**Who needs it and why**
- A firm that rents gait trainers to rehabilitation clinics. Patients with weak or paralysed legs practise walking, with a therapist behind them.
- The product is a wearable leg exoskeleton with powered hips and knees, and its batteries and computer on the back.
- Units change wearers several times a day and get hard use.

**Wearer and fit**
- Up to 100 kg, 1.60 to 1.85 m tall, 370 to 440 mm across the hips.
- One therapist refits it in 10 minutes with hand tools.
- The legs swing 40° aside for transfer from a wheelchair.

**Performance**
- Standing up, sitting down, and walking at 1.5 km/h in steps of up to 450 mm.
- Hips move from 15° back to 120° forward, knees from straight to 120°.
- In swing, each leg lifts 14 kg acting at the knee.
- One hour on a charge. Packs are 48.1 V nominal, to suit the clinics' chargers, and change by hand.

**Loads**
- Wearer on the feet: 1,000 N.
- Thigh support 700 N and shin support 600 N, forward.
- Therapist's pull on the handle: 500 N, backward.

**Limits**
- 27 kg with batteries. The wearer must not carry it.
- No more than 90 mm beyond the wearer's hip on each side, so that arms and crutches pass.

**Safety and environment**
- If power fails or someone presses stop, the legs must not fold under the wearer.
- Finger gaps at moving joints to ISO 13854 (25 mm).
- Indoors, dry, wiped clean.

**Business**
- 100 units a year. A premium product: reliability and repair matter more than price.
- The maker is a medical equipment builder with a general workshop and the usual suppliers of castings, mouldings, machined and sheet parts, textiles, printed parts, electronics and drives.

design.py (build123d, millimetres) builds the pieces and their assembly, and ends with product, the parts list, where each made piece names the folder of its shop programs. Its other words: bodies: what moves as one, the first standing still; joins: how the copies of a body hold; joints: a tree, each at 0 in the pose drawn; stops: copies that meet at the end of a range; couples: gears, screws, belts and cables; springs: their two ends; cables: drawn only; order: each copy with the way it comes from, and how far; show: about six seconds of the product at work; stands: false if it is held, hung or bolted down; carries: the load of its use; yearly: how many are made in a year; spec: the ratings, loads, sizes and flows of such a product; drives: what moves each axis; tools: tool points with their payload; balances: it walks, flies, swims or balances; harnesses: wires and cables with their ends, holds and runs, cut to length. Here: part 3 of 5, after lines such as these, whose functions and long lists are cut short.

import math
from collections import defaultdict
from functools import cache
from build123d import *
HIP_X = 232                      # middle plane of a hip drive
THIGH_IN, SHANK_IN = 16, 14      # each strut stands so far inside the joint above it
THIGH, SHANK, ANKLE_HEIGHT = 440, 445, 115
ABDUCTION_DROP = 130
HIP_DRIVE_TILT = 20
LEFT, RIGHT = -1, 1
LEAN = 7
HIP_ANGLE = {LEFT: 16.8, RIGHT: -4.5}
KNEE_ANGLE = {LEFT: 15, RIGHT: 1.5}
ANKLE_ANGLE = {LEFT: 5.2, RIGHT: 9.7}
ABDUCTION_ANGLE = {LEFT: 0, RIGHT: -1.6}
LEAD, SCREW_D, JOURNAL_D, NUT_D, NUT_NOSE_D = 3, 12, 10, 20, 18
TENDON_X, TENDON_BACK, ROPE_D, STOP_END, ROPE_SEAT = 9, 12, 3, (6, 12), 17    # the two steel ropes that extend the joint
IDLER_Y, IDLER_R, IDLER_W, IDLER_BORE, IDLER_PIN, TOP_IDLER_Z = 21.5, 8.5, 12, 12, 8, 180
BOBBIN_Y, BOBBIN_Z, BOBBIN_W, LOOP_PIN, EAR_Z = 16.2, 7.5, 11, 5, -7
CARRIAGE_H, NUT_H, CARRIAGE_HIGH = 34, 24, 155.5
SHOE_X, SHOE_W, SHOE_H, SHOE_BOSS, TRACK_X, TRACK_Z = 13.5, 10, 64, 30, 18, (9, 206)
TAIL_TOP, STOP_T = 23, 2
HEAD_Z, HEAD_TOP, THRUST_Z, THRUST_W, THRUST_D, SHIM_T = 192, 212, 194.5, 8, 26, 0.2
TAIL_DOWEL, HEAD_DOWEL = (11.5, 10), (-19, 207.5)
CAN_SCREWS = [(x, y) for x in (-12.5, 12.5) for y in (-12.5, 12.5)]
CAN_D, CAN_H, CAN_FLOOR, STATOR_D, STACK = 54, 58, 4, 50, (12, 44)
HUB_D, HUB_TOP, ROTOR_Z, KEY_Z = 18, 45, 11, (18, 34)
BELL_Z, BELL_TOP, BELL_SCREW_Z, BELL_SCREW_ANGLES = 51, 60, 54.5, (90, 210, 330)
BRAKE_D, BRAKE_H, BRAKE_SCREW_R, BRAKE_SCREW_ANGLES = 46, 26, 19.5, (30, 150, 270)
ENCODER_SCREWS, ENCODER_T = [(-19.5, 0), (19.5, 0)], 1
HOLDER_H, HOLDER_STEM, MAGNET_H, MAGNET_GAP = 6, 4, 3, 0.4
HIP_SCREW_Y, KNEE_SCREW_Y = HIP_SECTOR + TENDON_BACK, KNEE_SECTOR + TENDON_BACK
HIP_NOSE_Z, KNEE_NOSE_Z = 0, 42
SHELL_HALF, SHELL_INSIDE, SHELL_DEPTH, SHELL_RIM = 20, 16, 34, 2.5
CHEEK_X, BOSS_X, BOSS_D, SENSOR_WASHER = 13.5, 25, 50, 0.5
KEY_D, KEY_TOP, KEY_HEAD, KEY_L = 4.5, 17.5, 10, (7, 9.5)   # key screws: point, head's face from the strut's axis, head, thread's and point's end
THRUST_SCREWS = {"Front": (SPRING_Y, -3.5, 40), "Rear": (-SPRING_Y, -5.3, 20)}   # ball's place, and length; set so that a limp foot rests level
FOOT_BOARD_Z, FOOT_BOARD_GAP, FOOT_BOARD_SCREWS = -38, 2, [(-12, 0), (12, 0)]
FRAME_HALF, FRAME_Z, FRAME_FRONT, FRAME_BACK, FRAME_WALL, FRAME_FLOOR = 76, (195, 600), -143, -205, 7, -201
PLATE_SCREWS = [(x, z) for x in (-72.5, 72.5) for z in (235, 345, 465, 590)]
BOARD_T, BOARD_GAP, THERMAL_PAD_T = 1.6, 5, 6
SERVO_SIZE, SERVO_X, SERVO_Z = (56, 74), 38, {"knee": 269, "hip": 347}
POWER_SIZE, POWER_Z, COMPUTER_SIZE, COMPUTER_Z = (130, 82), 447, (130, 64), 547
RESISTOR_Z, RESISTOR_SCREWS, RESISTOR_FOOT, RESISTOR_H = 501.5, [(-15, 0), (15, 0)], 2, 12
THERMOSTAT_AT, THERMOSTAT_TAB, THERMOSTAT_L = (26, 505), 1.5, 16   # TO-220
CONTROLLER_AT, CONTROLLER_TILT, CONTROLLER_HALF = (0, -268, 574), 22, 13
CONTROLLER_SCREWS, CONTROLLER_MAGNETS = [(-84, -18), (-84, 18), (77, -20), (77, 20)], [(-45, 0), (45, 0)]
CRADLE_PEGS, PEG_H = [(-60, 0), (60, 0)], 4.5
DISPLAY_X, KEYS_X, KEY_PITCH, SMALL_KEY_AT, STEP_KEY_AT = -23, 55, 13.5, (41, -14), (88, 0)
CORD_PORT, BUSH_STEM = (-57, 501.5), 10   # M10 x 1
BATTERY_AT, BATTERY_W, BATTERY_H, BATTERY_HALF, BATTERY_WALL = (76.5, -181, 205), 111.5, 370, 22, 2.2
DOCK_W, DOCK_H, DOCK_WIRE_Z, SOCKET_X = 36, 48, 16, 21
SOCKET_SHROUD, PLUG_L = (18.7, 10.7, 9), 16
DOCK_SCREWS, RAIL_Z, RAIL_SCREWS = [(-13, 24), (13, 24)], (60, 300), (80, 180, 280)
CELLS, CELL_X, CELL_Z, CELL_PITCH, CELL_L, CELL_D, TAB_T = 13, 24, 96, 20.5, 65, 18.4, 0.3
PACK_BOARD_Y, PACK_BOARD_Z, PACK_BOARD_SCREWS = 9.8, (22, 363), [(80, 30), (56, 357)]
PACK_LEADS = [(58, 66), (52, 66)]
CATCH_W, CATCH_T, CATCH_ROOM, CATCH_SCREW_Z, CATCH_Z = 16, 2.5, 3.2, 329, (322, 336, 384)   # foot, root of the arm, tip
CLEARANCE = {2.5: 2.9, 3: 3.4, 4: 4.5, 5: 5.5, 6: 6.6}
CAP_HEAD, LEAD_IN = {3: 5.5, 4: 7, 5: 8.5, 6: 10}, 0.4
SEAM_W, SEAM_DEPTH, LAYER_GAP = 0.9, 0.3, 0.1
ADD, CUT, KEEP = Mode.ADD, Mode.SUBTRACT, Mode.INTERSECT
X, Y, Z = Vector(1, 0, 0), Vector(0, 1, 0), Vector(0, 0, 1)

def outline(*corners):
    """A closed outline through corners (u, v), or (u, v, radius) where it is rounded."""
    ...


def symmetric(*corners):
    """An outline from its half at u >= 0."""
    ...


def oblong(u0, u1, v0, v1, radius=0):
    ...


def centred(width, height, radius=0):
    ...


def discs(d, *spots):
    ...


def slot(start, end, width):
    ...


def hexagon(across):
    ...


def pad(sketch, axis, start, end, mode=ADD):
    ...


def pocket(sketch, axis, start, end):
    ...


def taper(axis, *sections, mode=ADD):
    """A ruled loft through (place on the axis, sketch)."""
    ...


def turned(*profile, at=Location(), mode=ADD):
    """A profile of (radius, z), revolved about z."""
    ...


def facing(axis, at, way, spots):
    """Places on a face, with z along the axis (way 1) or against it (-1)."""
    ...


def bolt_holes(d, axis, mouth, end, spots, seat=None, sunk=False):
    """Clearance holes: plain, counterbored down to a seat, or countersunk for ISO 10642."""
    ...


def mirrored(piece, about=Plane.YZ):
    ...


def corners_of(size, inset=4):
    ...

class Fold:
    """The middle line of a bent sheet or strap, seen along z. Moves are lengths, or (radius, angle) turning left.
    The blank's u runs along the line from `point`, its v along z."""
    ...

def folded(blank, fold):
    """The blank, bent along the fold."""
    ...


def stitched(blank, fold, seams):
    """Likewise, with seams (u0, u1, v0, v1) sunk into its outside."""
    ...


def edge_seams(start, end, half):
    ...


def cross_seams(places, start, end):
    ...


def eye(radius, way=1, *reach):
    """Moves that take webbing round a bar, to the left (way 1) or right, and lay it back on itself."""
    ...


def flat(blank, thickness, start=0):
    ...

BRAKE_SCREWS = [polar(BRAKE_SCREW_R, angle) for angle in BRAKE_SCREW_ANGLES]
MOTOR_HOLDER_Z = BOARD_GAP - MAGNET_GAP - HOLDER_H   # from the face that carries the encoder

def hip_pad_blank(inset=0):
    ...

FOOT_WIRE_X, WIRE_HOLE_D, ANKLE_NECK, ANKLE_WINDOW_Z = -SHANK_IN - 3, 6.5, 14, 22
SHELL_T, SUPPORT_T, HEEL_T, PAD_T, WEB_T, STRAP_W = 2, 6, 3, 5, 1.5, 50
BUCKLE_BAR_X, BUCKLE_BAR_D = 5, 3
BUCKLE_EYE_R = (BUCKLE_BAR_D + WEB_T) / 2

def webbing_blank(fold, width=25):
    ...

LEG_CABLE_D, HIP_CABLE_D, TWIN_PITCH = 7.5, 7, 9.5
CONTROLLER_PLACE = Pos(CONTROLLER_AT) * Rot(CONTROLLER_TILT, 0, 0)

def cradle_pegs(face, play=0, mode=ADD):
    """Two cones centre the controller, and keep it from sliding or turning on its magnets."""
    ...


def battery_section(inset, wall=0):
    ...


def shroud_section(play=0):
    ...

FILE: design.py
def battery_half_features():
    """Half a case, toward +y: a bevelled slab with a T-slot for the rail, flared at its mouth, and a notch for the dock."""
    def t_slot(flare):
        return outline((0, 0), (6.3 + flare, 0), (6.3 + flare, 8.3 + flare), (2.3 - flare, 8.3 + flare), (2.3 - flare, 5.3 + flare), (0, 5.3 + flare))

    wall, half = BATTERY_WALL, BATTERY_HALF
    taper("Y", (0, battery_section(0)), (half - 10, battery_section(0)), (half, battery_section(9)))
    taper("Y", (0, battery_section(wall, wall)), (half - 11, battery_section(wall, wall)), (half - wall, battery_section(10, wall)), mode=CUT)
    pad(oblong(1, 9, DOCK_H, RAIL_Z[1] + 6), "Y", 0, 11)
    pad(oblong(1, DOCK_W + wall, 4, DOCK_H + 8), "Y", 0, half - 1)
    pocket(oblong(0, DOCK_W, 0, DOCK_H), "Y", 0, half)
    pocket(t_slot(0), "Z", DOCK_H, RAIL_Z[1] + 2)
    taper("Z", (DOCK_H, t_slot(2)), (DOCK_H + 6, t_slot(0)), mode=CUT)
    pocket(oblong(0, 9, 205, 245), "Y", half - 0.8, half)   # finger recess
    pad(oblong(SOCKET_X - 12, SOCKET_X + 12, DOCK_H, DOCK_H + PLUG_L - 1), "Y", 0, 8)
    pocket(Pos(SOCKET_X, 0) * shroud_section(0.3), "Z", DOCK_H, DOCK_H + SOCKET_SHROUD[2] + 0.3)
    pocket(Pos(SOCKET_X, 0) * centred(16.2, 8.2), "Z", DOCK_H, DOCK_H + PLUG_L)


def cell_heights():
    return [CELL_Z + k * CELL_PITCH for k in range(CELLS)]


@cache
def make_battery_lid():
    with BuildPart() as lid:
        battery_half_features()
    return lid.part


@cache
def make_battery_tray():
    with BuildPart() as tray:
        add(mirrored(make_battery_lid(), Plane.XZ))
        for x in (CELL_X + 12, CELL_X + CELL_L - 14):
            rib = oblong(1 - BATTERY_HALF, -2, CELL_Z - 15, cell_heights()[-1] + 15) - discs(CELL_D + 0.1, *[(0, z) for z in cell_heights()])
            pad(rib, "X", x, x + 3.5)
        pad(discs(7, *PACK_BOARD_SCREWS), "Y", 1 - BATTERY_HALF, PACK_BOARD_Y)
        pocket(discs(2.3, *PACK_BOARD_SCREWS), "Y", 0, PACK_BOARD_Y)
        pad(oblong(12, 96, BATTERY_H - BATTERY_WALL - 1.7, BATTERY_H - 1), "Y", -4, 0)   # a lip locates the lid
        pad(oblong(12, 96, BATTERY_H - BATTERY_WALL - 1.7, BATTERY_H - BATTERY_WALL - 0.2), "Y", 0, 3)
    return tray.part


def link_tab_blank():
    """Joins two cells. Its finger is soldered to the board's edge, as a tap for balancing."""
    return oblong(-4, 4, -4, CELL_PITCH + 4, 2) + oblong(0, PACK_BOARD_Y + 3, CELL_PITCH / 2 - 2, CELL_PITCH / 2 + 2)


def end_tab_blank():
    return oblong(-4, PACK_BOARD_Y + 3, -4, 4, 1)


@cache
def make_link_tab():
    return flat(link_tab_blank(), TAB_T)


@cache
def make_end_tab():
    return flat(end_tab_blank(), TAB_T)


@cache
def make_battery_rail():
    with BuildPart() as rail:
        pad(symmetric((5, RAIL_Z[0]), (5, RAIL_Z[1] - 12), (2, RAIL_Z[1])), "X", -0.5, 2.5)
        pad(symmetric((8, RAIL_Z[0]), (8, RAIL_Z[1] - 12), (5, RAIL_Z[1])), "X", 2.5, 6)
        bolt_holes(4, "X", 6, -0.5, [(0, z) for z in RAIL_SCREWS], sunk=True)
    return rail.part


@cache
def make_battery_dock():
    """Fills the pack's notch, carries its weight and holds the socket."""
    with BuildPart() as dock:
        pad(oblong(-0.5, DOCK_W - 0.4, 1, DOCK_H), "Y", -BATTERY_HALF, BATTERY_HALF)
        pocket(oblong(-0.5, DOCK_W - 3, 4, DOCK_H - 8), "Y", -8, 8)
        pocket(Pos(SOCKET_X, 0) * centred(16.2, 8.2), "Z", DOCK_H - 9, DOCK_H)
        pocket(Pos(SOCKET_X, 0) * shroud_section(0.1), "Z", DOCK_H - 1.5, DOCK_H)
        bolt_holes(3, "X", DOCK_W, -0.5, DOCK_SCREWS, seat=3.5)
    return dock.part


@cache
def make_battery_socket():
    """Its shroud keeps a finger from the pins."""
    with BuildPart() as socket:
        pad(centred(16, 8, 1), "Z", -10, 0)
        pad(shroud_section(), "Z", -1.5, SOCKET_SHROUD[2])
        pocket(centred(16.3, 8.3, 1.1), "Z", 0, SOCKET_SHROUD[2])
        pad(discs(3.5, (-3.6, 0), (3.6, 0)), "Z", 0, 7)
    return socket.part


@cache
def make_battery_plug():
    with BuildPart() as plug:
        pad(centred(16, 8, 1), "Z", 0, PLUG_L)
        pocket(discs(3.5, (-3.6, 0), (3.6, 0)), "Z", 0, 8)
    return plug.part


@cache
def make_battery_latch():
    """Lies sunk in the frame's side. The pack slides down over its ramp, and the hook springs out over the pack's top; a finger frees it."""
    (foot, _, tip), back, hook = CATCH_Z, -0.5 - CATCH_T, BATTERY_H + 0.5
    with BuildPart() as latch:
        pad(outline((back, foot), (-0.5, foot), (-0.5, hook - 8), (0, hook - 5), (0, hook), (2.3, hook), (2.3, hook + 3, 2), (-0.5, tip), (-1.5, tip), (back, hook)), "Y", -CATCH_W / 2, CATCH_W / 2)
        bolt_holes(3, "X", -0.5, back, [(0, CATCH_SCREW_Z)], sunk=True)
    return latch.part


# ---------------------------------------------------------------- Controller

def controller_section(inset):
    return outline((-102 + inset, -32 + inset, 17 - inset), (0, -26 + inset, 500), (103 - inset, -32 + inset, 27 - inset),
                   (103 - inset, 32 - inset, 27 - inset), (0, 28 - inset, 700), (-102 + inset, 32 - inset, 17 - inset))


def controller_half_features(way):
    """A tub with well rounded edges, open at z = 0. The upper one has a blister over the cord's boot."""
    for inset, radius, mode in ((0, 6, ADD), (2, 4, CUT)):
        with BuildPart(mode=Mode.PRIVATE) as tub:
            pad(controller_section(inset), "Z", 0, way * (CONTROLLER_HALF - inset))
            fillet(tub.edges().group_by(Axis.Z)[-1 if way > 0 else 0], radius)
            if way > 0 and not inset:
                turned((0, 0), (8.5, 0, 1), (8.5, 19, 8), (0, 19), at=Pos(-101.8, 0, 6.5) * Rot(0, 90, 0) * Rot(0, 0, 20))
                pocket(controller_section(-1), "Z", -5, 0)
        add(tub.part, mode=mode)


ARROW_KEYS = {angle: Pos(KEYS_X, 0) * Rot(0, 0, angle) * Pos(KEY_PITCH, 0) for angle in (0, 90, 180, 270)}
KEYPAD_Z, KEY_FOOT, CORD_Z = -3, 1.2, 0


def arrow_key_section(more=0):
    return outline((-4.5 - more, -6 - more, 1), (2 + more / 2, -6 - more, 4), (6.5 + more, 0, 3), (2 + more / 2, 6 + more, 4), (-4.5 - more, 6 + more, 1))


def step_key_oval(across_x, across_y):
    with BuildSketch() as shape:
        with Locations(STEP_KEY_AT):
            Ellipse(across_x, across_y)
    return shape.sketch


@cache
def make_controller_top():
    with BuildPart() as top:
        controller_half_features(1)
        pad(discs(7, *CONTROLLER_SCREWS), "Z", KEYPAD_Z + BOARD_T, CONTROLLER_HALF - 1)
        pocket(discs(2.3, *CONTROLLER_SCREWS), "Z", KEYPAD_Z, 9)
        window = Pos(DISPLAY_X, 0)
        taper("Z", (CONTROLLER_HALF - 2, window * centred(94, 30, 2)), (CONTROLLER_HALF, window * centred(98, 34, 4)), mode=CUT)
        pad(step_key_oval(8.8, 16.5), "Z", CONTROLLER_HALF - 1.5, CONTROLLER_HALF + 2)   # a dished guard
        taper("Z", (CONTROLLER_HALF, step_key_oval(5.8, 6.5)), (CONTROLLER_HALF + 2, step_key_oval(7.7, 15.3)), mode=CUT)
        for hole in (*[place * arrow_key_section(0.3) for place in ARROW_KEYS.values()], Pos(KEYS_X, 0) * Rot(0, 0, 30) * hexagon(12.1), discs(10.6, SMALL_KEY_AT, STEP_KEY_AT)):
            pocket(hole, "Z", CONTROLLER_HALF - 2, CONTROLLER_HALF)
        pocket(discs(9, (0, CORD_Z)), "X", -104, -98)
    return top.part


@cache
def make_controller_base():
    with BuildPart() as base:
        controller_half_features(-1)
        pad(discs(9, *CONTROLLER_SCREWS), "Z", 1 - CONTROLLER_HALF, KEYPAD_Z)
        bolt_holes(3, "Z", -CONTROLLER_HALF, KEYPAD_Z, CONTROLLER_SCREWS, seat=KEYPAD_Z - 3)
        pad(discs(14, *CONTROLLER_MAGNETS), "Z", 1 - CONTROLLER_HALF, 4.5 - CONTROLLER_HALF)
        pocket(discs(10.2, *CONTROLLER_MAGNETS), "Z", -CONTROLLER_HALF, 3 - CONTROLLER_HALF)
        pad(discs(13, *CRADLE_PEGS), "Z", 1 - CONTROLLER_HALF, PEG_H + 1.7 - CONTROLLER_HALF)
        cradle_pegs(Pos(0, 0, -CONTROLLER_HALF), 0.3, CUT)
        pocket(discs(9, (0, CORD_Z)), "X", -104, -98)
    return base.part


def key_cap(section, flange):
    """Stands on its switch, and is kept in by its flange, with 0.4 of play."""
    with BuildPart() as key:
        pad(section, "Z", CONTROLLER_HALF - 3, CONTROLLER_HALF + 2.5)
        fillet(key.edges().group_by(Axis.Z)[-1], 0.9)
        pad(flange, "Z", CONTROLLER_HALF - 3.6, CONTROLLER_HALF - 2.4)
        pad(discs(4), "Z", KEY_FOOT, CONTROLLER_HALF - 3)
    return key.part


@cache
def make_arrow_key():
    return key_cap(arrow_key_section(), arrow_key_section(1))


@cache
def make_enter_key():
    return key_cap(Rot(0, 0, 30) * hexagon(11.5), Rot(0, 0, 30) * hexagon(13.2))


@cache
def make_round_key():
    return key_cap(discs(10), discs(12.4))


@cache
def make_key_switch():
    with BuildPart() as switch:
        pad(centred(6, 6, 0.5), "Z", 0, 1.8)
        pad(discs(3), "Z", 1.8, KEY_FOOT - KEYPAD_Z - BOARD_T)
    return switch.part


@cache
def make_display():
    """The glass in its frame, on a pin header."""
    with BuildPart() as display:
        pad(centred(102, 38, 1), "Z", 5, CONTROLLER_HALF - 2.3)
        pad(oblong(-10, 10, 14.7, 17.3), "Z", KEYPAD_Z + BOARD_T, 5)
    return display.part


CORD_BOOT = CONTROLLER_PLACE * Pos(-102, 0, CORD_Z) * Rot(0, -90, 0)
CORD_BUSH = Pos(CORD_PORT[0], FRAME_BACK, CORD_PORT[1]) * Rot(90, 0, 0)
BOOT_L, BUSH_L, CORD_D, COIL_R, COIL_TURNS = 33, 9, 4.4, 6, 46


@cache
def make_coiled_cord():
    """From the controller's boot, down in a loop behind the left battery, to the bush in the frame."""
    y, halves = -215, 2 * COIL_TURNS + 1
    start, end = (CORD_BOOT * Pos(0, 0, BOOT_L)).position, (CORD_BUSH * Pos(0, 0, BUSH_L)).position
    middle = Spline((-138, y, 536), (-168, y, 430), (-136, y, 376), (-100, y, 420), (-97, y, 496), tangents=[(-0.3, 0, -1), Z])
    sides = [middle @ (k / halves) + Y.cross(middle % (k / halves)) * COIL_R * (-1) ** k for k in range(halves + 1)]
    with BuildPart() as cord:
        with BuildLine(mode=Mode.PRIVATE) as path:
            Spline(start, (-149, -250, 556), sides[0], tangents=[-X, Y])
            for k, (a, b) in enumerate(zip(sides, sides[1:])):
                TangentArc(a, b, tangent=Y * (-1) ** k)
            Spline(sides[-1], (-79, -233, 497), end, tangents=[-Y, Y])
        sweep(Plane(start, z_dir=-X) * discs(CORD_D), path.wire())
    return cord.part


@cache
def make_cord_boot():
    ribs = [p for k in range(5) for p in ((6 - k * 0.4, 8 + k * 5), (6 - k * 0.4, 11 + k * 5), (3.4, 11 + k * 5), (3.4, 13 + k * 5))]
    with BuildPart() as boot:
        turned((0, -4), (6, -4), (6, -2.1), (4.5, -2.1), (4.5, 0.1), (7, 0.1), (6.5, 8), *ribs, (0, BOOT_L))
    return boot.part


@cache
def make_cord_bush():
    """Moulded onto the cord's jacket. A nut behind the wall takes the pull."""
    with BuildPart() as bush:
        turned((0, BUSH_L), (4, BUSH_L), (7, 2), (7, 0), (5, 0), (5, -BUSH_STEM), (0, -BUSH_STEM))
    return bush.part


@cache
def make_button(head_d, height):
    with BuildPart() as button:
        turned((0, -20), (7, -20), (7, -9), (8, -9), (8, 0), (9.5, 0), (9, 2), (6.5, 2), (6.5, height / 2 + 0.5), (0, height / 2 + 0.5))
        turned((0, height / 2), (head_d / 2, height / 2), (head_d / 2, height, height / 4), (0, height))
    return button.part


@cache
def make_brake_resistor():
    with BuildPart() as resistor:
        pad(centred(38, 25, 3), "Z", 0, RESISTOR_H)
        for x, y in RESISTOR_SCREWS:
            pocket(slot((x, y), (2 * x, y), 8.4), "Z", RESISTOR_FOOT, RESISTOR_H)
        bolt_holes(4, "Z", RESISTOR_FOOT, 0, RESISTOR_SCREWS)
    return resistor.part


@cache
def make_thermostat():
    with BuildPart() as thermostat:
        pad(oblong(-3.5, THERMOSTAT_L, -5, 5) - discs(3.6), "Z", 0, THERMOSTAT_TAB)
        pad(oblong(4, THERMOSTAT_L, -5, 5), "Z", THERMOSTAT_TAB, 4.6)
    return thermostat.part


# ---------------------------------------------------------------- Back plate and textiles

PLATE_T, WING_X, WING_R, WING_ANGLE, WING_W = 2.5, 86, 20, 20, 70
PAD_FACE = FRAME_FRONT + PLATE_T + PAD_T
WRAP_Z, ANCHOR_U, ANCHOR_T, ANCHOR_BAR = (205, 300), 140, 3, (27, 34)
TAIL_BAR_AT, TAIL_EYE_R = (134, 351), 8   # the bar in each wing round which a shoulder tail is sewn
SHOULDER_AT, SHOULDER_TILT, RAIL_W = (66, 634), 13, 7
HANGER_X, HANGER_Z = 41, 640


def round_back(thickness, ahead, wing):
    """A layer of the back, whose rear face lies so far ahead of the frame."""
    middle = ahead + thickness / 2
    way = [WING_X, (WING_R - middle, WING_ANGLE), wing]
    return Fold(thickness, (0, FRAME_FRONT + middle), 0, way, way, hollow=True)


BACK_PLATE = round_back(PLATE_T, 0, WING_W)
BACK_PAD = round_back(PAD_T, PLATE_T, WING_W)
SEAT_FLAP = round_back(PAD_T, PLATE_T, WING_W + 26)
BACK_PAD_SEAMS = [(-74, 74, 622, 622 + SEAM_W)] + cross_seams((-92, 92), 70, 595) + cross_seams((7 - BACK_PAD.end, BACK_PAD.end - 7), 80, 400)
SEAT_FLAP_SEAMS = [(-130, 130, v, v + SEAM_W) for v in (-35, 52)] + cross_seams((-80, 80), -32, 50)


def back_outline(fold, top):
    root, tip = fold.end - WING_W + 2, fold.end
    return symmetric((tip, 60, 20), (tip, 430, 200), (root + 2, 560, 60), (root + 2, top - 24), (WING_X - 1, top - 24), (WING_X - 1, top, 10))

def back_plate_blank():
    webbing = [Pos(way * SHOULDER_AT[0], SHOULDER_AT[1]) * Rot(0, 0, way * SHOULDER_TILT) * Pos(0, WEB_T / 2 - 2) * centred(28, 4, 1.5) for way in (-1, 1)]
    tails = [place * Pos(0, way * (TAIL_EYE_R + 1)) * centred(31, 4, 1.5) for place in tail_bars() for way in (-1, 1)]
    return back_outline(BACK_PLATE, 650) - webbing - tails - oblong(-32, 32, 632, 680, 10) - discs(8, (-HANGER_X, HANGER_Z), (HANGER_X, HANGER_Z))


def tail_bars():
    return [Pos(way * TAIL_BAR_AT[0], TAIL_BAR_AT[1]) * Rot(0, 0, way * (SHOULDER_TILT + 1)) for way in (-1, 1)]


def strap_anchors():
    return [(way * ANCHOR_U, z) for way in (-1, 1) for z in WRAP_Z]


def back_pad_blank():
    return back_outline(BACK_PAD, 626) - [place * centred(33, 2 * TAIL_EYE_R + 6, 3) for place in tail_bars()]


def seat_flap_blank():
    return symmetric((SEAT_FLAP.end - 10, -42, 55), (SEAT_FLAP.end, 60, 8))


@cache
def make_back_plate():
    with BuildPart() as plate:
        add(folded(back_plate_blank() - discs(4, *strap_anchors()), BACK_PLATE))
        bolt_holes(3, "Y", FRAME_FRONT + PLATE_T, FRAME_FRONT, PLATE_SCREWS, sunk=True)
    return plate.part


@cache
def make_back_pad():
    return stitched(back_pad_blank(), BACK_PAD, BACK_PAD_SEAMS)


@cache
def make_seat_flap():
    return stitched(seat_flap_blank(), SEAT_FLAP, SEAT_FLAP_SEAMS)


COVER_T = 1
BACK_FOAM_T, LUMBAR_FOAM_T, HIP_FOAM_T = 15, 20, 8
QUILT_R, QUILT_DEPTH, BACK_QUILTING, LUMBAR_QUILTING = 6, 1, [("X", 105)], [("Y", -40), ("Y", 40)]   # seams: the axis that each runs along, and its place


def back_foam_blank(inset=0):
    return symmetric((80 - inset, -142 + inset, 22 - inset), (68 - inset, 142 - inset, 22 - inset))


def lumbar_foam_blank(inset=0):
    return centred(166 - 2 * inset, 126 - 2 * inset, 22 - inset)


def cushion_form(blank, height, quilting, skin=0, below=0):
    """The shape that the cloth draws the foam to."""
    with BuildPart() as form:
        pad(blank(COVER_T - skin), "Z", -below, height + skin)
        fillet(form.edges().group_by(Axis.Z)[-1], height * 0.6 + skin)
        for axis, at in quilting:
            pocket(discs(2 * (QUILT_R - skin), (at, height + QUILT_R - QUILT_DEPTH)), axis, -200, 200)
    return form.part


def cushion_cover(blank, height, quilting=()):
    with BuildPart() as cover:
        add(cushion_form(blank, height, quilting, COVER_T))
        add(cushion_form(blank, height, quilting, below=1), mode=CUT)
    return cover.part


def foam_inset(height):
    return COVER_T + height * 0.45


@cache
def make_back_foam():
    return flat(back_foam_blank(foam_inset(BACK_FOAM_T)), BACK_FOAM_T)


@cache
def make_lumbar_foam():
    return flat(lumbar_foam_blank(foam_inset(LUMBAR_FOAM_T)), LUMBAR_FOAM_T)


@cache
def make_hip_foam():
    return flat(hip_pad_blank(foam_inset(HIP_FOAM_T)), HIP_FOAM_T)


@cache
def make_back_cover():
    return cushion_cover(back_foam_blank, BACK_FOAM_T, BACK_QUILTING)


@cache
def make_lumbar_cover():
    return cushion_cover(lumbar_foam_blank, LUMBAR_FOAM_T, LUMBAR_QUILTING)


@cache
def make_hip_pad_cover():
    return cushion_cover(hip_pad_blank, HIP_FOAM_T)


# The waist webbing goes round its anchor's bar, beyond the wing's edge, and is sewn to the wrap. Its long end goes on round the
# wrap to the buckle, and ends in a ring. The left one is sewn to the buckle; pulling the rings apart draws the right one tight.
# So the two belts take the hip drives' 900 N, and the wraps only pad them
WAIST_START, WAIST_TURN = tuple((BACK_PLATE.at(ANCHOR_U) * Pos(ANCHOR_BAR[0], 0, -WEB_T / 2)).position)[:2], 90 - WING_ANGLE
WAIST_SIDE = Fold(WEB_T, WAIST_START, WING_ANGLE, [7, (5, WAIST_TURN)]).tip
WRAP_X, WRAP_Y, WRAP_SIDE, WRAP_R = WAIST_SIDE.X - (WEB_T + PAD_T) / 2, -40, 48, 88
INNER_WRAP = Fold(PAD_T, (WRAP_X, WRAP_Y), 90, [WRAP_SIDE, (WRAP_R, 90), 118])
OUTER_WRAP = Fold(PAD_T, (-WRAP_X, WRAP_Y), 90, [WRAP_SIDE + PAD_T, (WRAP_R, -90), 118])
BELT_R, BELT_BAR_X, BELT_FRONT = WRAP_R + (PAD_T + WEB_T) / 2, 40, OUTER_WRAP.tip.Y + PAD_T / 2
TO_BUCKLE = [7, (5, WAIST_TURN), BELT_FRONT + WEB_T / 2 - BELT_R - WAIST_SIDE.Y, (BELT_R, 90), WRAP_X - WRAP_R - BELT_BAR_X, *eye(BUCKLE_EYE_R, -1)]
TO_RING = [*TO_BUCKLE, WRAP_X - WRAP_R - Fold(WEB_T, WAIST_START, WING_ANGLE, TO_BUCKLE).tip.X, (BELT_R + WEB_T + LAYER_GAP, -20), 30]
BELT_TAIL = Fold(WEB_T, WAIST_START, WING_ANGLE, TO_RING)
WAIST_WEBBING = Fold(WEB_T, WAIST_START, WING_ANGLE, [*TO_RING, *eye(BUCKLE_EYE_R), 20], [0, ((ANCHOR_T + WEB_T) / 2, -180), 7 + LAYER_GAP, (5, -WAIST_TURN), 100])
WRAP_SEAMS = [(u, u + SEAM_W, 112, 328) for u in (56, 100)] + [(u, 240, z, z + SEAM_W) for u, z in ((56, 112), (14, 328 - SEAM_W))]   # quilting and binding

# Shoulder harness, in a plane that leans outward below: u is forward, v is up from the slot in the back plate
SHOULDER_FRONT, TOP_BUCKLE_U, LOW_BUCKLE_V, STERNUM_HALF = 100 + PAD_T / 2, -70, -228, 113
SHOULDER_TOP = Fold(WEB_T, (FRAME_FRONT, 0), 0, [TOP_BUCKLE_U - BUCKLE_BAR_X - FRAME_FRONT, *eye(BUCKLE_EYE_R), 12], [2, *eye(10.5), 28])
SHOULDER_STRAP = Fold(PAD_T, (-100, -(PAD_T + WEB_T) / 2), 0, [100, (100, -90), 140])
SHOULDER_SEAMS = edge_seams(50, SHOULDER_STRAP.end - 40, 24)
SLEEVE_RISE = 4.1
SLEEVE_SIDE = [16, (SLEEVE_RISE, -60), (SLEEVE_RISE, 60), 4.5]
SHOULDER_SLEEVE = Fold(COVER_T, (0, SLEEVE_RISE + COVER_T / 2), 0, SLEEVE_SIDE, SLEEVE_SIDE)
STERNUM_RAIL = Fold(4, (-10, 2 - WEB_T / 2), 0, [10, (102 + PAD_T / 2, -90), 77])
SHOULDER_TAIL = Fold(WEB_T, (SHOULDER_FRONT + WEB_T / 2, LOW_BUCKLE_V - BUCKLE_BAR_X), -90,
                     [20, (22, -88), 211, *eye(TAIL_EYE_R, 1, 14), 40], [0, *eye(BUCKLE_EYE_R), 30])
BUCKLE_TAB = Fold(WEB_T, (-BUCKLE_BAR_X - 42, WEB_T / 2), 0, [42, *eye(BUCKLE_EYE_R), 26])
STERNUM_STRAP = Fold(WEB_T, (-STERNUM_HALF, WEB_T / 2), 0, [STERNUM_HALF - BUCKLE_BAR_X, *eye(BUCKLE_EYE_R), 45])   # one on each rail


def strap_anchor_blank():
    (bar, end), half = ANCHOR_BAR, STRAP_W / 2 + 1
    plate = outline((-14, 0, 8), (bar - 9, -half - 4, 4), (end, -half - 4, 3), (end, half + 4, 3), (bar - 9, half + 4, 4))
    return plate - discs(CLEARANCE[4]) - oblong(bar - 4, bar, -half, half, 0.9) - outline((7, -8, 2), (bar - 9, -19, 2), (bar - 9, 19, 2), (7, 8, 2))


def buckle_tab_blank():
    """Its wide end is sewn to the shoulder strap."""
    return outline((0, -20, 3), (20, -20), (28, -12.5), (BUCKLE_TAB.end, -12.5), (BUCKLE_TAB.end, 12.5), (28, 12.5), (20, 20), (0, 20, 3))


def wrap_blank(fold):
    return outline((0, 170, 14), (46, 105), (fold.end, 105, 60), (fold.end, 335, 60), (0, 335, 14))


def shoulder_strap_blank():
    end = SHOULDER_STRAP.end
    return outline((0, -22, 10), (70, -30), (end - 50, -30), (end, -20, 16), (end, 20, 16), (end - 50, 30), (70, 30), (0, 22, 10))


def sternum_strap_blank():
    return webbing_blank(STERNUM_STRAP, 20)


@cache
def make_waist_webbing():
    return folded(webbing_blank(WAIST_WEBBING, STRAP_W), WAIST_WEBBING)


@cache
def make_strap_anchor():
    return flat(strap_anchor_blank(), ANCHOR_T)


@cache
def make_inner_wrap():
    return stitched(wrap_blank(INNER_WRAP), INNER_WRAP, WRAP_SEAMS)


@cache
def make_outer_wrap():
    return stitched(wrap_blank(OUTER_WRAP), OUTER_WRAP, WRAP_SEAMS)


@cache
def make_shoulder_strap():
    return stitched(shoulder_strap_blank(), SHOULDER_STRAP, SHOULDER_SEAMS)


@cache
def make_shoulder_sleeve():
    """Covers the ends of the buckle's tab and of the rail."""
    return folded(webbing_blank(SHOULDER_SLEEVE, STRAP_W), SHOULDER_SLEEVE)


@cache
def make_shoulder_top():
    return folded(webbing_blank(SHOULDER_TOP), SHOULDER_TOP)


@cache
def make_shoulder_tail():
    return folded(webbing_blank(SHOULDER_TAIL), SHOULDER_TAIL)


@cache
def make_sternum_rail():
    return folded(webbing_blank(STERNUM_RAIL, RAIL_W), STERNUM_RAIL)


@cache
def make_sternum_strap():
    return folded(sternum_strap_blank(), STERNUM_STRAP)


@cache
def make_buckle_tab():
    return folded(buckle_tab_blank(), BUCKLE_TAB)


@cache
def make_buckle():
    """A double ladder lock for 25 mm webbing. A strap goes round each bar, and the end rungs pinch the tails."""
    with BuildPart() as buckle:
        pad(centred(36, 32, 5), "Z", 0, 6)
        fillet(buckle.edges().group_by(Axis.Z)[-1], 1.5)
        pocket(centred(28, 26, 0.4), "Z", 0, 6)
        pocket(centred(40, 26), "Z", 0, 2 * WEB_T + LAYER_GAP)
        pad(discs(BUCKLE_BAR_D, *[(way * BUCKLE_BAR_X, WEB_T + BUCKLE_BAR_D / 2) for way in (-1, 1)]), "Y", -13, 13)
    return buckle.part


def belt_lock_features(way):
    """The ladder lock at one end of the belt's buckle."""
    def span(start, end, half, radius=0):
        return oblong(way * (BELT_BAR_X + start), way * (BELT_BAR_X + end), -half, half, radius)

    pad(span(-12, 13, 29, 4), "Z", 0, 7)
    pocket(span(-5, 9, STRAP_W / 2 + 0.5, 0.4), "Z", 0, 7)
    pocket(span(0, 14, STRAP_W / 2 + 0.5), "Z", 0, 2 * WEB_T + LAYER_GAP)
    pad(discs(BUCKLE_BAR_D, (way * BELT_BAR_X, WEB_T + BUCKLE_BAR_D / 2)), "Y", -26, 26)


@cache
def make_belt_socket():
    with BuildPart() as socket:
        pad(oblong(-34, 22, -29, 29, 3), "Z", 0, 12)
        fillet(socket.edges().group_by(Axis.Z)[-1], 1.5)
        pocket(oblong(-24, 22, -26, 26), "Z", 2, 10)
        pocket(Sketch([oblong(-18, 6, way * 19, way * 40, 6) for way in (-1, 1)]), "Z", 0, 12)
        belt_lock_features(-1)
    return socket.part


@cache
def make_belt_plug():
    """Its two barbs spring out into the socket's notches, where finger and thumb free them."""
    with BuildPart() as plug:
        pad(oblong(22.2, 34, -29, 29, 3), "Z", 0, 12)
        fillet(plug.edges().group_by(Axis.Z)[-1], 1.5)
        pad(oblong(-16, 23, -4, 4, 2), "Z", 2.1, 9.9)
        for way in (-1, 1):
            pad(outline((23, way * 21), (23, way * 25.5), (6, way * 25.5), (6, way * 28.5), (-6, way * 28.5, 12), (-17, way * 21, 1)), "Z", 2.1, 9.9)
        belt_lock_features(1)
    return plug.part


@cache
def make_d_ring():
    """From the middle of its bar."""
    with BuildPart() as ring:
        bow = outline((0, -29, 3), (32, -29, 28), (32, 29, 28), (0, 29, 3)).wire()
        sweep(Plane(bow @ 0, z_dir=bow % 0) * discs(BUCKLE_BAR_D), bow)
    return ring.part


# ---------------------------------------------------------------- Boards, bare

def bare_board(size):
    return flat(centred(*size, 2) - discs(3.2, *corners_of(size)), BOARD_T)


@cache
def make_servo_board():
    return bare_board(SERVO_SIZE)


@cache
def make_power_board():
    return bare_board(POWER_SIZE)


@cache
def make_computer_board():
    return bare_board(COMPUTER_SIZE)


@cache
def make_encoder_board():
    return flat(symmetric((14, -17), (23.5, -5), (23.5, 5), (19, 9)) - discs(3.2, *ENCODER_SCREWS), ENCODER_T)


@cache
def make_foot_board():
    return flat(centred(33, 40, 2) - discs(3.2, *FOOT_BOARD_SCREWS), ENCODER_T)


@cache
def make_keypad_board():
    return flat(outline((-89, -22.5), (60, -22.5), (70, -25), (84, -25), (96, -10), (96, 10), (84, 25), (70, 25), (60, 22.5), (-89, 22.5))
                - discs(3.2, *CONTROLLER_SCREWS), BOARD_T)


@cache
def make_pack_board():
    (low, high), right = PACK_BOARD_Z, CELL_X + CELL_L
    corners = [(DOCK_W + 5, low), (right, low), (right, high), (CELL_X, high), (CELL_X, 86), (DOCK_W + 5, 86, 1)]
    holes = [discs(d, *[(-x, z) for x, z in spots]) for d, spots in ((3.2, PACK_BOARD_SCREWS), (1.7, PACK_LEADS))]
    return flat(outline(*[(-x, *rest) for x, *rest in corners]) - holes, BOARD_T)


def thermal_pad_blank():
    return centred(40, 18, 2)


@cache
def make_thermal_pad():
    """As cut. The board squeezes it by a sixth."""
    return flat(thermal_pad_blank(), THERMAL_PAD_T)


# ---------------------------------------------------------------- Standard parts

@cache
def make_screw(kind, d, length):
    """From the face that bears on the work, shank toward -z."""
    r, key = d / 2, {2.9: 2, 3: 2, 4: 2.5, 5: 3, 6: 4}[d]
    head = {"Cap": [(r, 0), (CAP_HEAD.get(d, 0) / 2, 0), (CAP_HEAD.get(d, 0) / 2, 0.9 * d), (CAP_HEAD.get(d, 0) / 2 - 0.1 * d, d)],
            "Button": [(r, 0), (0.95 * d, 0), (0.95 * d, 0.1 * d), (0.72 * d, 0.38 * d), (0.42 * d, 0.55 * d)],
            "Sunk": [(r, -0.62 * d), (1.12 * d, 0)],
            "Set": [(r, 0)],
            "Tapping": [(r, 0), (2.75, 0), (2.75, 1.4), (1.8, 2.4)]}[kind]
    top = head[-1][1]
    with BuildPart() as screw:
        turned((0, -length), (0.8 * r, -length), (r, 0.1 * d - length), *head, (0, top))
        pocket(hexagon({"Cap": key + d / 6, "Set": d / 2}.get(kind, key)), "Z", top - d / 2, top)
    return screw.part


@cache
def make_tension_bolt():
    with BuildPart() as bolt:
        turned((0, -20), (1.6, -20), (2, -19.6), (2, 0), (0, 0))
        pad(hexagon(7), "Z", 0, 2.8)
    return bolt.part


@cache
def make_pin(d, length):
    with BuildPart() as pin:
        turned((0, 0), (d / 2 - 0.3, 0), (d / 2, 0.5), (d / 2, length - 0.5), (d / 2 - 0.3, length), (0, length))
    return pin.part


@cache
def make_ring(bore, outside, width):
    """Bearing rings, bushes, spacers, magnets and the motor's rotor."""
    return flat(discs(outside) - discs(bore) if bore else discs(outside), width)


@cache
def make_grommet(bore):
    with BuildPart() as grommet:
        turned((bore / 2, 0), (6, 0), (6, FRAME_WALL), (6.9, FRAME_WALL), (6.9, FRAME_WALL + 1.5), (bore / 2, FRAME_WALL + 1.5))
    return grommet.part


WIRE_CLIPS = {"Small wire clip": 3, "Large wire clip": 6}


@cache
def make_wire_clip(bore):
    return flat(discs(bore + 2) + oblong(-bore / 2 - 1, -bore / 2, -5, 5) - discs(bore), 6, -3)


WIRE_GUIDE_L, WIRE_GUIDE_IN = 122, 15


@cache
def make_wire_guide():
    """Dips into the shank rod at every length, and keeps the foot wires from its edge."""
    return flat(discs(6.4) - discs(3), WIRE_GUIDE_L, -3)


@cache
def make_wire_grommet():
    return flat(discs(WIRE_HOLE_D) - discs(3), 9, -4.5)


@cache
def make_nut(d, flats, height):
    return flat(hexagon(flats) - discs(d), height)


@cache
def make_cell():
    with BuildPart() as cell:
        turned((0, 0), (CELL_D / 2, 0), (CELL_D / 2, 63.8), (3.3, 63.8), (3.3, CELL_L), (0, CELL_L))
    return cell.part


# ---------------------------------------------------------------- Pieces

ALLOY, FRAME_ALLOY, SHEET_ALLOY, STAINLESS = "aluminium 7075-T6", "aluminium 6061-T6", "aluminium 5052-H32", "stainless steel 303"
BLACK, GRAPHITE, CASE, CLOTH, WEBBING = "#232326 anodised aluminium", "#38383b anodised aluminium", "#303134 plastic", "#202022 fabric", "#161618 fabric"
PIECES = {}


def made(material, finish, *names, **more):
    for name in names:
        PIECES[name] = {"folder": name.lower().replace(" ", "_"), "material": material, "finish": finish, **more}


def bought(what, *names, **more):
    for name in names:
        PIECES[name] = {"bought": what, **more}


def thread(male, d, pitch, start, end, at=(0, 0)):
    return [{"male": male, "d": d, "pitch": pitch, "from": [*at, start], "to": [*at, end]}]


made(ALLOY, GRAPHITE, "Knee shell A", "Knee shell B", "Hip shell A", "Hip shell B", "Right knee sector", "Left knee sector")
made(ALLOY, BLACK, "Right hip link", "Left hip link", "Right yoke", "Left yoke", "Thigh rod", "Shank rod", "Thigh tube", "Shank tube", "Thigh collar",
     "Shank collar", "Thigh socket", "Shin arm", "Ankle link", "Ankle block", "Right foot plate", "Left foot plate", "Sole plate",
     "Pelvis block", "Slide cap", "Hip bracket", "Right hip mount", "Left hip mount", "Thigh support")
made(ALLOY, "aluminium", "Carriage", "Head block", "Tail block", "Hip spacer", "Magnet holder")
made(FRAME_ALLOY, "aluminium", "Motor can", "End bell")
made(FRAME_ALLOY, BLACK, "Torso frame")
made("aluminium 6063-T6", BLACK, "Heat sink")
made(SHEET_ALLOY, BLACK, "Back plate", "Shin shell", "Heel bracket", "Binding plate")
made(SHEET_ALLOY, GRAPHITE, "Side panel", "Outer panel", "Front panel", "Hip panel")
made("stainless steel 304", "stainless steel", "Strap anchor", "Rope keeper")
made(STAINLESS, "stainless steel", "Latch", "Ankle knob")
made("alloy steel 42CrMo4", "steel", "Pivot shaft", "Rotor hub", "Idler", "Tendon bobbin")
made("phosphor bronze", "bronze", "Guide shoe")
made("acetal (POM)", "black plastic", "Battery rail")
made("PA12", CASE, "Knee cap A", "Knee cap B", "Right inner hip cap", "Right outer hip cap", "Left inner hip cap", "Left outer hip cap",
     "Knee sensor cover", "Hip sensor cover", "Pivot plug", "Right cable cover", "Left cable cover", "Cable clip", "Twin clip", "Ankle cover", "Shroud",
     "Upper cover", "Pelvis cover", "Handle", "Cable bridge", "Battery dock", "Battery latch", "Battery tray", "Battery lid", "Controller top", "Controller base",
     "Hip sector lid", "Knee sector lid")
made("resin", "#9a9c9a plastic", "Grey arrow key", folder="arrow_key")
made("resin", "#e09a3c plastic", "Orange arrow key", folder="arrow_key")
made("resin", "#1f9a50 plastic", "Enter key")
made("resin", "#101012 plastic", "Badge")
made("resin", "#9a9c9a plastic", "Menu key", folder="round_key")
made("resin", "#f0dc28 plastic", "Step key", folder="round_key")
made("rubber", "#b4201e rubber", "Tread")
made("rubber", "black rubber", "Insole", "Cushion")
made("rubber", "#c08a2a rubber", "Stop pad")
made("silicone", "#8a8f96 rubber", "Thermal pad")
made("fabric", CLOTH, "Back pad", "Seat flap", "Back cover", "Lumbar cover", "Hip pad cover", "Inner wrap", "Outer wrap", "Shoulder strap",
     "Shoulder sleeve", "Shin pad", "Thigh pad", "Binding flap")
made("fabric", "#2e2d2e fabric", "Thigh strap", "Shin strap")
made("fabric", WEBBING, "Thigh loop", "Waist webbing", "Shoulder top", "Shoulder tail", "Sternum strap", "Binding strap", "Buckle tab")
made("fabric", "#c01c2c fabric", "Sternum rail")
made("foam", "grey foam", "Back foam", "Lumbar foam", "Hip foam")
made("spring steel", "steel", "Left front spring", "Left rear spring", "Right front spring", "Right rear spring", "Latch spring")
made("steel DC01", "steel", "Link tab", "End tab")
made("FR4", "green plastic", "Servo board", "Power board", "Computer board", "Encoder board", "Foot board", "Keypad board", "Pack board")

MOTOR = "frameless brushless motor 50 x 42, 48 V 200 W, 0.11 N m/A, 0.5 N m rated, 1.4 N m peak"
bought(MOTOR, "Stator", finish="copper", material="steel", grams=330)
bought(MOTOR, "Rotor", finish="steel", material="steel", grams=90)
BALL_SCREW = f"ball screw 12 x 3, {252 + BRAKE_H} long, with machined ends and threaded-nose nut"
bought(BALL_SCREW, "Ball screw", finish="steel", material="steel", grams=200, threads=thread(True, JOURNAL_D, 1, HEAD_TOP + HUB_TOP - 2, HEAD_TOP + BELL_Z))
bought(BALL_SCREW, "Ball nut", finish="steel", material="steel", grams=48, threads=thread(True, NUT_NOSE_D, 1, NUT_H, CARRIAGE_H))
BRAKE = "spring-applied brake 46 x 26, 2 N m, 48 V 7 W"
bought(BRAKE, "Brake", finish="zinc steel", material="steel", grams=230, threads=[thread(False, 3, 0.5, BRAKE_H, BRAKE_H - 7, spot)[0] for spot in ENCODER_SCREWS])
bought(BRAKE, "Brake disc", finish="zinc steel", material="steel", grams=30)
for name, grams in (("Pivot inner ring", 8), ("Pivot outer ring", 16)):
    bought("double-row angular contact ball bearing 3804-2RS, 20 x 32 x 10, 4.8 kN static", name, finish="steel", material="steel", grams=grams)
for name, grams in (("Thrust inner ring", 7), ("Thrust outer ring", 12)):
    bought("angular contact ball bearing 7000, 10 x 26 x 8", name, finish="steel", material="steel", grams=grams)
for name, size in (("Bell", 688), ("Tail", 684)):
    bought(f"BEARING {size}", f"{name} inner ring", f"{name} outer ring")
bought("full-complement needle bush HN0808, 8 x 12 x 8, 6.7 kN static", "Needle bush", finish="steel", material="steel", grams=3)
bought("flanged bronze bush 12 x 14 x 8, flange 20 x 1; the pair is reamed in line to 12.05 once it is in the yoke", "Abduction bush", finish="bronze", material="bronze", grams=4)
bought("bronze bush 10 x 12 x 18, reamed to 10.05 once it is in the link", "Ankle bush", finish="bronze", material="bronze", grams=5)
bought("parallel key DIN 6885 A 3 x 3 x 16", "Rotor key", finish="steel", material="steel", grams=1)
bought("swaged stop end 6 x 12 on 3 mm steel rope 7 x 19 (5.9 kN)", "Tendon sleeve", finish="blackened steel", material="steel", grams=2)
bought("ISO4017 M4x20", "Tension bolt")
bought("shim ring DIN 988 19 x 26, 0.2 to 0.5 thick as the stack needs", "Thrust shim", finish="steel", material="steel", grams=0.4)
bought("countersunk screw with dog point DIN 925 M6 x 7 x 2.5", "Key screw", finish="blackened steel", material="steel", grams=2, threads=thread(True, 6, 1, -2, -KEY_L[0]))
for end, (_, _, length) in THRUST_SCREWS.items():
    unit = f"grub screw M8 x {length} with locking patch and swivel thrust pad"
    bought(unit, f"{end} thrust screw", finish="stainless steel", material="stainless steel", grams=length / 3, threads=thread(True, 8, 1.25, 3.6, length))
    bought(unit, f"{end} thrust pad", finish="stainless steel", material="stainless steel", grams=10)
bought("button load cell 24 x 7, 2 kN, half bridge", "Load cell", finish="stainless steel", material="stainless steel", grams=16)
bought("shrouded blind-mate battery socket with leads, 2 poles, 60 V 30 A", "Battery socket", finish="#d8b020 plastic", grams=3)
bought("blind-mate battery plug, 2 poles, 60 V 30 A", "Battery plug", finish="#d8b020 plastic", grams=3)
bought("graphic LCD module 192 x 64, 3.3 V", "Display", finish="#b4c8a4 plastic", grams=38)
bought("tactile key switch 6 x 6 x 2.6", "Key switch", finish="steel", grams=0.2)
CORD = "coiled cord, 4 x 0.14 mm2, with moulded boot and moulded M10 x 1 strain relief bush"
for name, grams in (("Coiled cord", 65), ("Cord boot", 4)):
    bought(CORD, name, finish="black rubber", material="rubber", grams=grams)
bought(CORD, "Cord bush", finish="black plastic", material="PA6", grams=2, threads=thread(True, 10, 1, -2, -BUSH_STEM))
bought("latching push button 16 mm, 60 V 2 A", "Power button", finish="stainless steel", grams=12, threads=thread(True, 16, 1, 0, -9))
bought("latching mushroom stop button 16 mm, head 29 mm, two positively opening contacts, 60 V 2 A", "Stop button", finish="#b4201e plastic", grams=20,
       threads=thread(True, 16, 1, 0, -9))
bought("thick-film power resistor 6.8 ohm, 600 W on a heat sink, 38 x 25 x 12, with leads", "Brake resistor", finish="black plastic", grams=30)
bought("bimetal thermostat TO-220, opens at 55 C, 48 V 0.5 A, gold contacts, with leads", "Thermostat", finish="black plastic", grams=2)
bought("double ladder lock buckle for 25 mm webbing", "Buckle", finish="#3a3a3c plastic", material="acetal (POM)", grams=5)
bought("side-release buckle for 50 mm webbing, with a ladder lock at each end, 1.8 kN", "Belt socket", "Belt plug", finish="#2a2a2c plastic", material="acetal (POM)", grams=18)
bought("D-ring for 50 mm webbing", "D-ring", finish="#2a2a2c plastic", material="acetal (POM)", grams=2)
bought("nylon spacer 3.2 x 6 x 2", "Short spacer", finish="white plastic", material="PA6", grams=0.1)
bought("nylon spacer 3.2 x 6 x 5", "Board spacer", finish="white plastic", material="PA6", grams=0.1)
for joint, bore in (("Hip", HIP_CABLE_D), ("Knee", LEG_CABLE_D)):
    bought(f"strain relief grommet for a 12 mm hole and {bore} mm cable", f"{joint} grommet", finish="black rubber", material="rubber", grams=1)
for name, bore in WIRE_CLIPS.items():
    bought(f"self-adhesive wire clip for {bore} mm", name, finish="black plastic", material="PA6", grams=0.3)
bought("grommet for a 6.5 mm hole and 3 mm cable", "Wire grommet", finish="black rubber", material="rubber", grams=0.2)
bought(f"nylon tube 6.4 x 3, {WIRE_GUIDE_L} long", "Wire guide", finish="white plastic", material="PA6", grams=4)
bought("steel spacer 6.4 x 12 x 3", "Cushion sleeve", finish="zinc steel", material="steel", grams=1)
bought("ground steel spacer 4.1 x 6 x 7", "Sole sleeve", finish="steel", material="steel", grams=0.8)
bought("NYLON M3", "Nylon washer")
bought("sensor magnet 6 x 3, NdFeB N42, magnetised across its diameter", "Encoder magnet", finish="nickel", material="steel", grams=0.6)
bought("MAGNET 10x3", "Cradle magnet")
bought("lithium-ion cell 18650 in a steel can, 3.7 V 2 Ah, 20 A", "Cell", material="steel", finish="nickel", grams=45)
bought("ISO4035 M10x1", "Locknut")
bought("ISO7040 M5", "Handle nut")
bought("ISO4035 M4", "Anchor nut")
SCREW_STANDARDS = {"Cap": "ISO4762 M", "Button": "ISO7380 M", "Sunk": "ISO10642 M", "Set": "ISO4026 M", "Tapping": "TAPPING "}


# ---------------------------------------------------------------- Assembly

PLACES, BODIES, NAMED, GUIDES = defaultdict(list), defaultdict(list, torso=[]), {}, defaultdict(dict)
JOINS, JOINTS, COUPLES, STOPS, SPRINGS, TENDONS, DRIVES = [], [], [], [], [], [], []
SIDES = {LEFT: "left", RIGHT: "right"}
TURN = {LEFT: Rot(0, 0, 180), RIGHT: Location()}   # for pieces that are alike in front and behind
FLIP = {LEFT: Rot(0, 180, 0), RIGHT: Location()}   # for pieces that are alike above and below


def point(frame, *xyz):
    return [round(v, 3) for v in (frame * Pos(*xyz)).position]


def direction(frame, *xyz):
    return [round(v, 6) for v in ((frame * Pos(Vector(*xyz))).position - frame.position).normalized()]


class Bench:
    """A sub-assembly: places copies in its frame, and records their bodies, joins and order."""

    def __init__(self, name, frame, body):
        self.name, self.frame, self.body, self.steps = name, frame, body, []

    def place(self, piece, at=Location(), body=None, **joins):
        PLACES[piece].append(self.frame * at)
        copy = f"{piece}-{len(PLACES[piece])}"
        BODIES[body or self.body].append(copy)
        for kind, others in joins.items():
            JOINS.extend([copy, other, kind] for other in ([others] if isinstance(others, str) else others))
        return copy

    def step(self, copies, way, travel=40):
        self.steps.append({"put": copies, "from": direction(self.frame, *way), "travel": travel} if self.steps else {"put": copies})

    def put(self, piece, at=Location(), way=None, travel=40, body=None, **joins):
        """One copy, which comes from `way`, or else along its own z."""
        copy = self.place(piece, at, body, **joins)
        self.step([copy], way or at.z_axis.direction, travel)
        return copy

    def several(self, piece, places, way=None, travel=40, **joins):
        copies = [self.place(piece, at, **joins) for at in places]
        self.step(copies, way or places[0].z_axis.direction, travel)
        return copies

    def wrap(self, piece, at=Location(), **joins):
        """A strap that is led round or through in place."""
        copy = self.place(piece, at, **joins)
        self.steps.append({"put": [copy], "in_place": "threaded"})
        return copy

    def guide(self, drive, key, piece, at, way=None, **joins):
        """A clip or grommet that grips a branch of that drive's harness, along its z."""
        GUIDES[drive][key] = self.put(piece, at, way, 20, **joins), self.frame * at

    def screws(self, kind, d, length, places):
        """In metal they go in with medium threadlocker, as do the ball nuts, the tension bolts and the rotors' locknuts."""
        piece = f"{kind} screw {d}x{length}"
        bought(f"{SCREW_STANDARDS[kind]}{d}x{length}", piece, finish="stainless steel" if kind == "Cap" else "blackened steel")
        return self.several(piece, places, travel=length + (6 if kind == "Set" else 15))

    def pins(self, d, length, places, seat, hard=False, travel=0, body=None):
        piece = f"{'Hard pin' if hard else 'Pin'} {d}x{length}"
        if hard:
            bought(f"hardened and ground dowel pin ISO 8734, {d} m6 x {length}", piece, finish="steel", material="steel", grams=round(0.00617 * d * d * length, 1))
        else:
            bought(f"ISO2338 {d}x{length}", piece)
        return self.several(piece, places, travel=travel or length + 12, body=body, press=seat)

    def bearing(self, name, at, way, housing, shaft_body, travel=30):
        """Gives its outer and its inner ring."""
        rings = [self.place(f"{name} outer ring", at, housing), self.place(f"{name} inner ring", at, shaft_body)]
        self.step(rings, way, travel)
        return rings

    def take(self, other, way=Z, travel=60):
        first = not self.steps
        self.steps.append({"group": other.name, "steps": other.steps})
        self.step(["@" + other.name], way, travel)
        if first:
            self.steps[-1] = {"put": ["@" + other.name]}


def joint(name, kind, on, moves, frame, axis, limits=None, drawn=0, at=(0, 0, 0), stops=(), **more):
    JOINTS.append({"name": name, "type": kind, "on": on, "moves": moves, "at": point(frame, *at), "axis": direction(frame, *axis), **more})
    if limits:
        JOINTS[-1]["range"] = [round(limit - drawn, 3) for limit in limits]
    STOPS.extend({"joint": name, "at": limit, "between": pair} for limit, pair in zip(JOINTS[-1].get("range", ()), stops))


def leg_drop(side):
    thigh = math.radians(HIP_ANGLE[side] - LEAN)
    return THIGH * math.cos(thigh) + SHANK * math.cos(thigh - math.radians(KNEE_ANGLE[side])) + ANKLE_HEIGHT


TORSO = Pos(0, 0, leg_drop(LEFT)) * Rot(-LEAN, 0, 0)


@cache
def frames(side):
    f = {"root": TORSO * Pos(side * HIP_X, 0, 0)}
    f["hip"] = f["root"] * Rot(HIP_DRIVE_TILT, 0, 0) * Rot(0, 0, 180)
    f["hip cartridge"] = f["hip"] * Pos(0, HIP_SCREW_Y, HIP_NOSE_Z)
    f["hip motor"] = f["hip cartridge"] * Pos(0, 0, HEAD_TOP) * Rot(0, 0, side * 90)
    f["link"] = f["root"] * Rot(HIP_ANGLE[side], 0, 0)
    f["yoke"] = f["link"] * Pos(-side * THIGH_IN, 0, -ABDUCTION_DROP) * Rot(0, -side * ABDUCTION_ANGLE[side], 0)
    f["knee"] = f["yoke"] * Pos(0, 0, ABDUCTION_DROP - THIGH)
    f["knee cartridge"] = f["knee"] * Pos(0, KNEE_SCREW_Y, KNEE_NOSE_Z)
    f["knee motor"] = f["knee cartridge"] * Pos(0, 0, HEAD_TOP)
    f["sector"] = f["knee"] * Rot(-KNEE_ANGLE[side], 0, 0)
    f["shank"] = f["sector"] * Pos(-side * SHANK_IN, 0, 0)
    f["ankle"] = f["shank"] * Pos(0, 0, -SHANK)
    f["foot"] = f["ankle"] * Rot(ANKLE_ANGLE[side], 0, 0)
    f["battery"] = TORSO * Pos(side * BATTERY_AT[0], *BATTERY_AT[1:]) * TURN[side]
    return f


def boss_face(side):
    return Plane((side * BOSS_X, 0, 0), x_dir=Y * side, z_dir=X * side).location


def fit_magnet(bench, at, shaft, body):
    holder = bench.put("Magnet holder", at, body=body, press=shaft)
    bench.put("Encoder magnet", at * Pos(0, 0, HOLDER_H - MAGNET_H), body=body, glue=holder)


def fit_cartridge(side, kind, housing, carriage_z):
    """Motor, brake, ball screw, carriage and idlers, built on the bench."""
    name = f"{SIDES[side]} {kind}"
    frame, rotor, nut = frames(side)[f"{kind} cartridge"], f"{name} rotor", f"{name} nut"
    motor = frame.inverse() * frames(side)[f"{kind} motor"]

    def block(piece, which, z, dowel):
        bench = Bench(f"{name} {piece.lower()}", frame, housing)
        seat, body = bench.put(piece), f"{name} {which} idler"
        wheel = Bench(body, frame * facing("X", 0, 1, [(IDLER_Y, z)])[0], body)
        wheel.put("Needle bush", Pos(0, 0, -4), press=wheel.put("Idler"))
        bench.take(wheel, Y, 30)
        for d, spot in ((IDLER_PIN, (IDLER_Y, z)), (4, dowel)):
            bench.pins(d, 2 * SHELL_HALF, facing("X", -SHELL_HALF, 1, [spot]), seat, hard=True)
        joint(body, "hinge", housing, body, frame, X, at=(0, IDLER_Y, z))
        return bench, seat

    head, head_block = block("Head block", "top", TOP_IDLER_Z, HEAD_DOWEL)
    thrust = [head.bearing("Thrust", Pos(0, 0, THRUST_Z + k * THRUST_W), Z, housing, rotor) for k in (0, 1)]
    head.put("Stop pad", Pos(0, 0, HEAD_Z - STOP_T), -Z, glue=head_block)
    tail, tail_block = block("Tail block", "nose", 0, TAIL_DOWEL)
    tail.put("Stop pad", Pos(0, 0, TAIL_TOP), glue=tail_block)

    bench, slide = Bench(f"{name} cartridge", frame, housing), Pos(0, 0, carriage_z)
    screw = bench.place("Ball screw", body=rotor)
    ball_nut = bench.place("Ball nut", slide, nut)
    bench.step([screw, ball_nut], Z)
    cross = Bench(f"{name} carriage", frame * slide, nut)
    carriage = cross.put("Carriage")
    for way in (-1, 1):
        cross.put("Guide shoe", Plane((way * SHOE_X, 0, CARRIAGE_H / 2), x_dir=Y, z_dir=X * way).location, press=carriage)
    cross.several("Tendon sleeve", [Pos(way * TENDON_X, -TENDON_BACK, ROPE_SEAT) for way in (-1, 1)])
    cross.put("Tendon bobbin", Pos(0, BOBBIN_Y, BOBBIN_Z) * Rot(0, 90, 0), Y)
    cross.put("Tension bolt", facing("Z", EAR_Z, -1, [(0, BOBBIN_Y)])[0])
    bench.take(cross, Z, 200)
    bench.take(head, Z, 130)
    for outer, inner in thrust:   # a push fit on both rings, clamped by locknut and can
        JOINS.extend(([outer, head_block, "press"], [inner, screw, "press"]))
    JOINS.append([bench.bearing("Tail", Pos(0, 0, TAIL_TOP - 4), -Z, housing, rotor)[1], screw, "press"])
    bench.take(tail, -Z, 20)
    bench.put("Thrust shim", Pos(0, 0, THRUST_Z + 2 * THRUST_W), travel=100)
    bench.put("Rotor key", Pos(0, 0, HEAD_TOP), X, 10, rotor, press=screw)
    can = bench.put("Motor can", motor, travel=100)
    bench.screws("Button", 4, 12, facing("Z", HEAD_TOP + CAN_FLOOR, 1, CAN_SCREWS))
    hub = bench.put("Rotor hub", Pos(0, 0, HEAD_TOP), travel=100, body=rotor)
    windings = [bench.place("Stator", motor, glue=can), bench.place("Rotor", motor * Pos(0, 0, ROTOR_Z), rotor, glue=hub)]
    bench.step(windings, Z, 100)
    bench.put("Locknut", motor * Pos(0, 0, HUB_TOP), travel=50, body=rotor)
    JOINS.append([bench.bearing("Bell", motor * Pos(0, 0, BELL_Z), Z, housing, rotor, 50)[1], screw, "press"])
    bench.put("End bell", motor, travel=50)
    for angle in BELL_SCREW_ANGLES:
        bench.screws("Button", 3, 8, [motor * Rot(0, 0, angle) * Pos(CAN_D / 2, 0, BELL_SCREW_Z) * Rot(0, 90, 0)])
    NAMED[name, "brake"] = bench.place("Brake", motor * Pos(0, 0, BELL_TOP))
    disc = bench.place("Brake disc", Pos(0, 0, HEAD_TOP + BELL_TOP), rotor, press=screw)   # a push fit, which the flat drives
    bench.step([NAMED[name, "brake"], disc], Z)
    bench.screws("Button", 3, 35, [motor * Pos(*spot, BELL_TOP + BRAKE_H) for spot in BRAKE_SCREWS])
    top = motor * Pos(0, 0, BELL_TOP + BRAKE_H)
    fit_magnet(bench, top * Pos(0, 0, MOTOR_HOLDER_Z), screw, rotor)
    bench.several("Board spacer", [top * Pos(spot) for spot in ENCODER_SCREWS])
    NAMED[name, "encoder"] = bench.put("Encoder board", top * Pos(0, 0, BOARD_GAP))
    bench.screws("Button", 3, 12, [top * Pos(*spot, BOARD_GAP + ENCODER_T) for spot in ENCODER_SCREWS])
    NAMED[name, "stator"] = windings[0]
    joint(rotor, "hinge", housing, rotor, frame, Z, at=(0, 0, HEAD_TOP))
    return bench, windings, [screw, ball_nut]
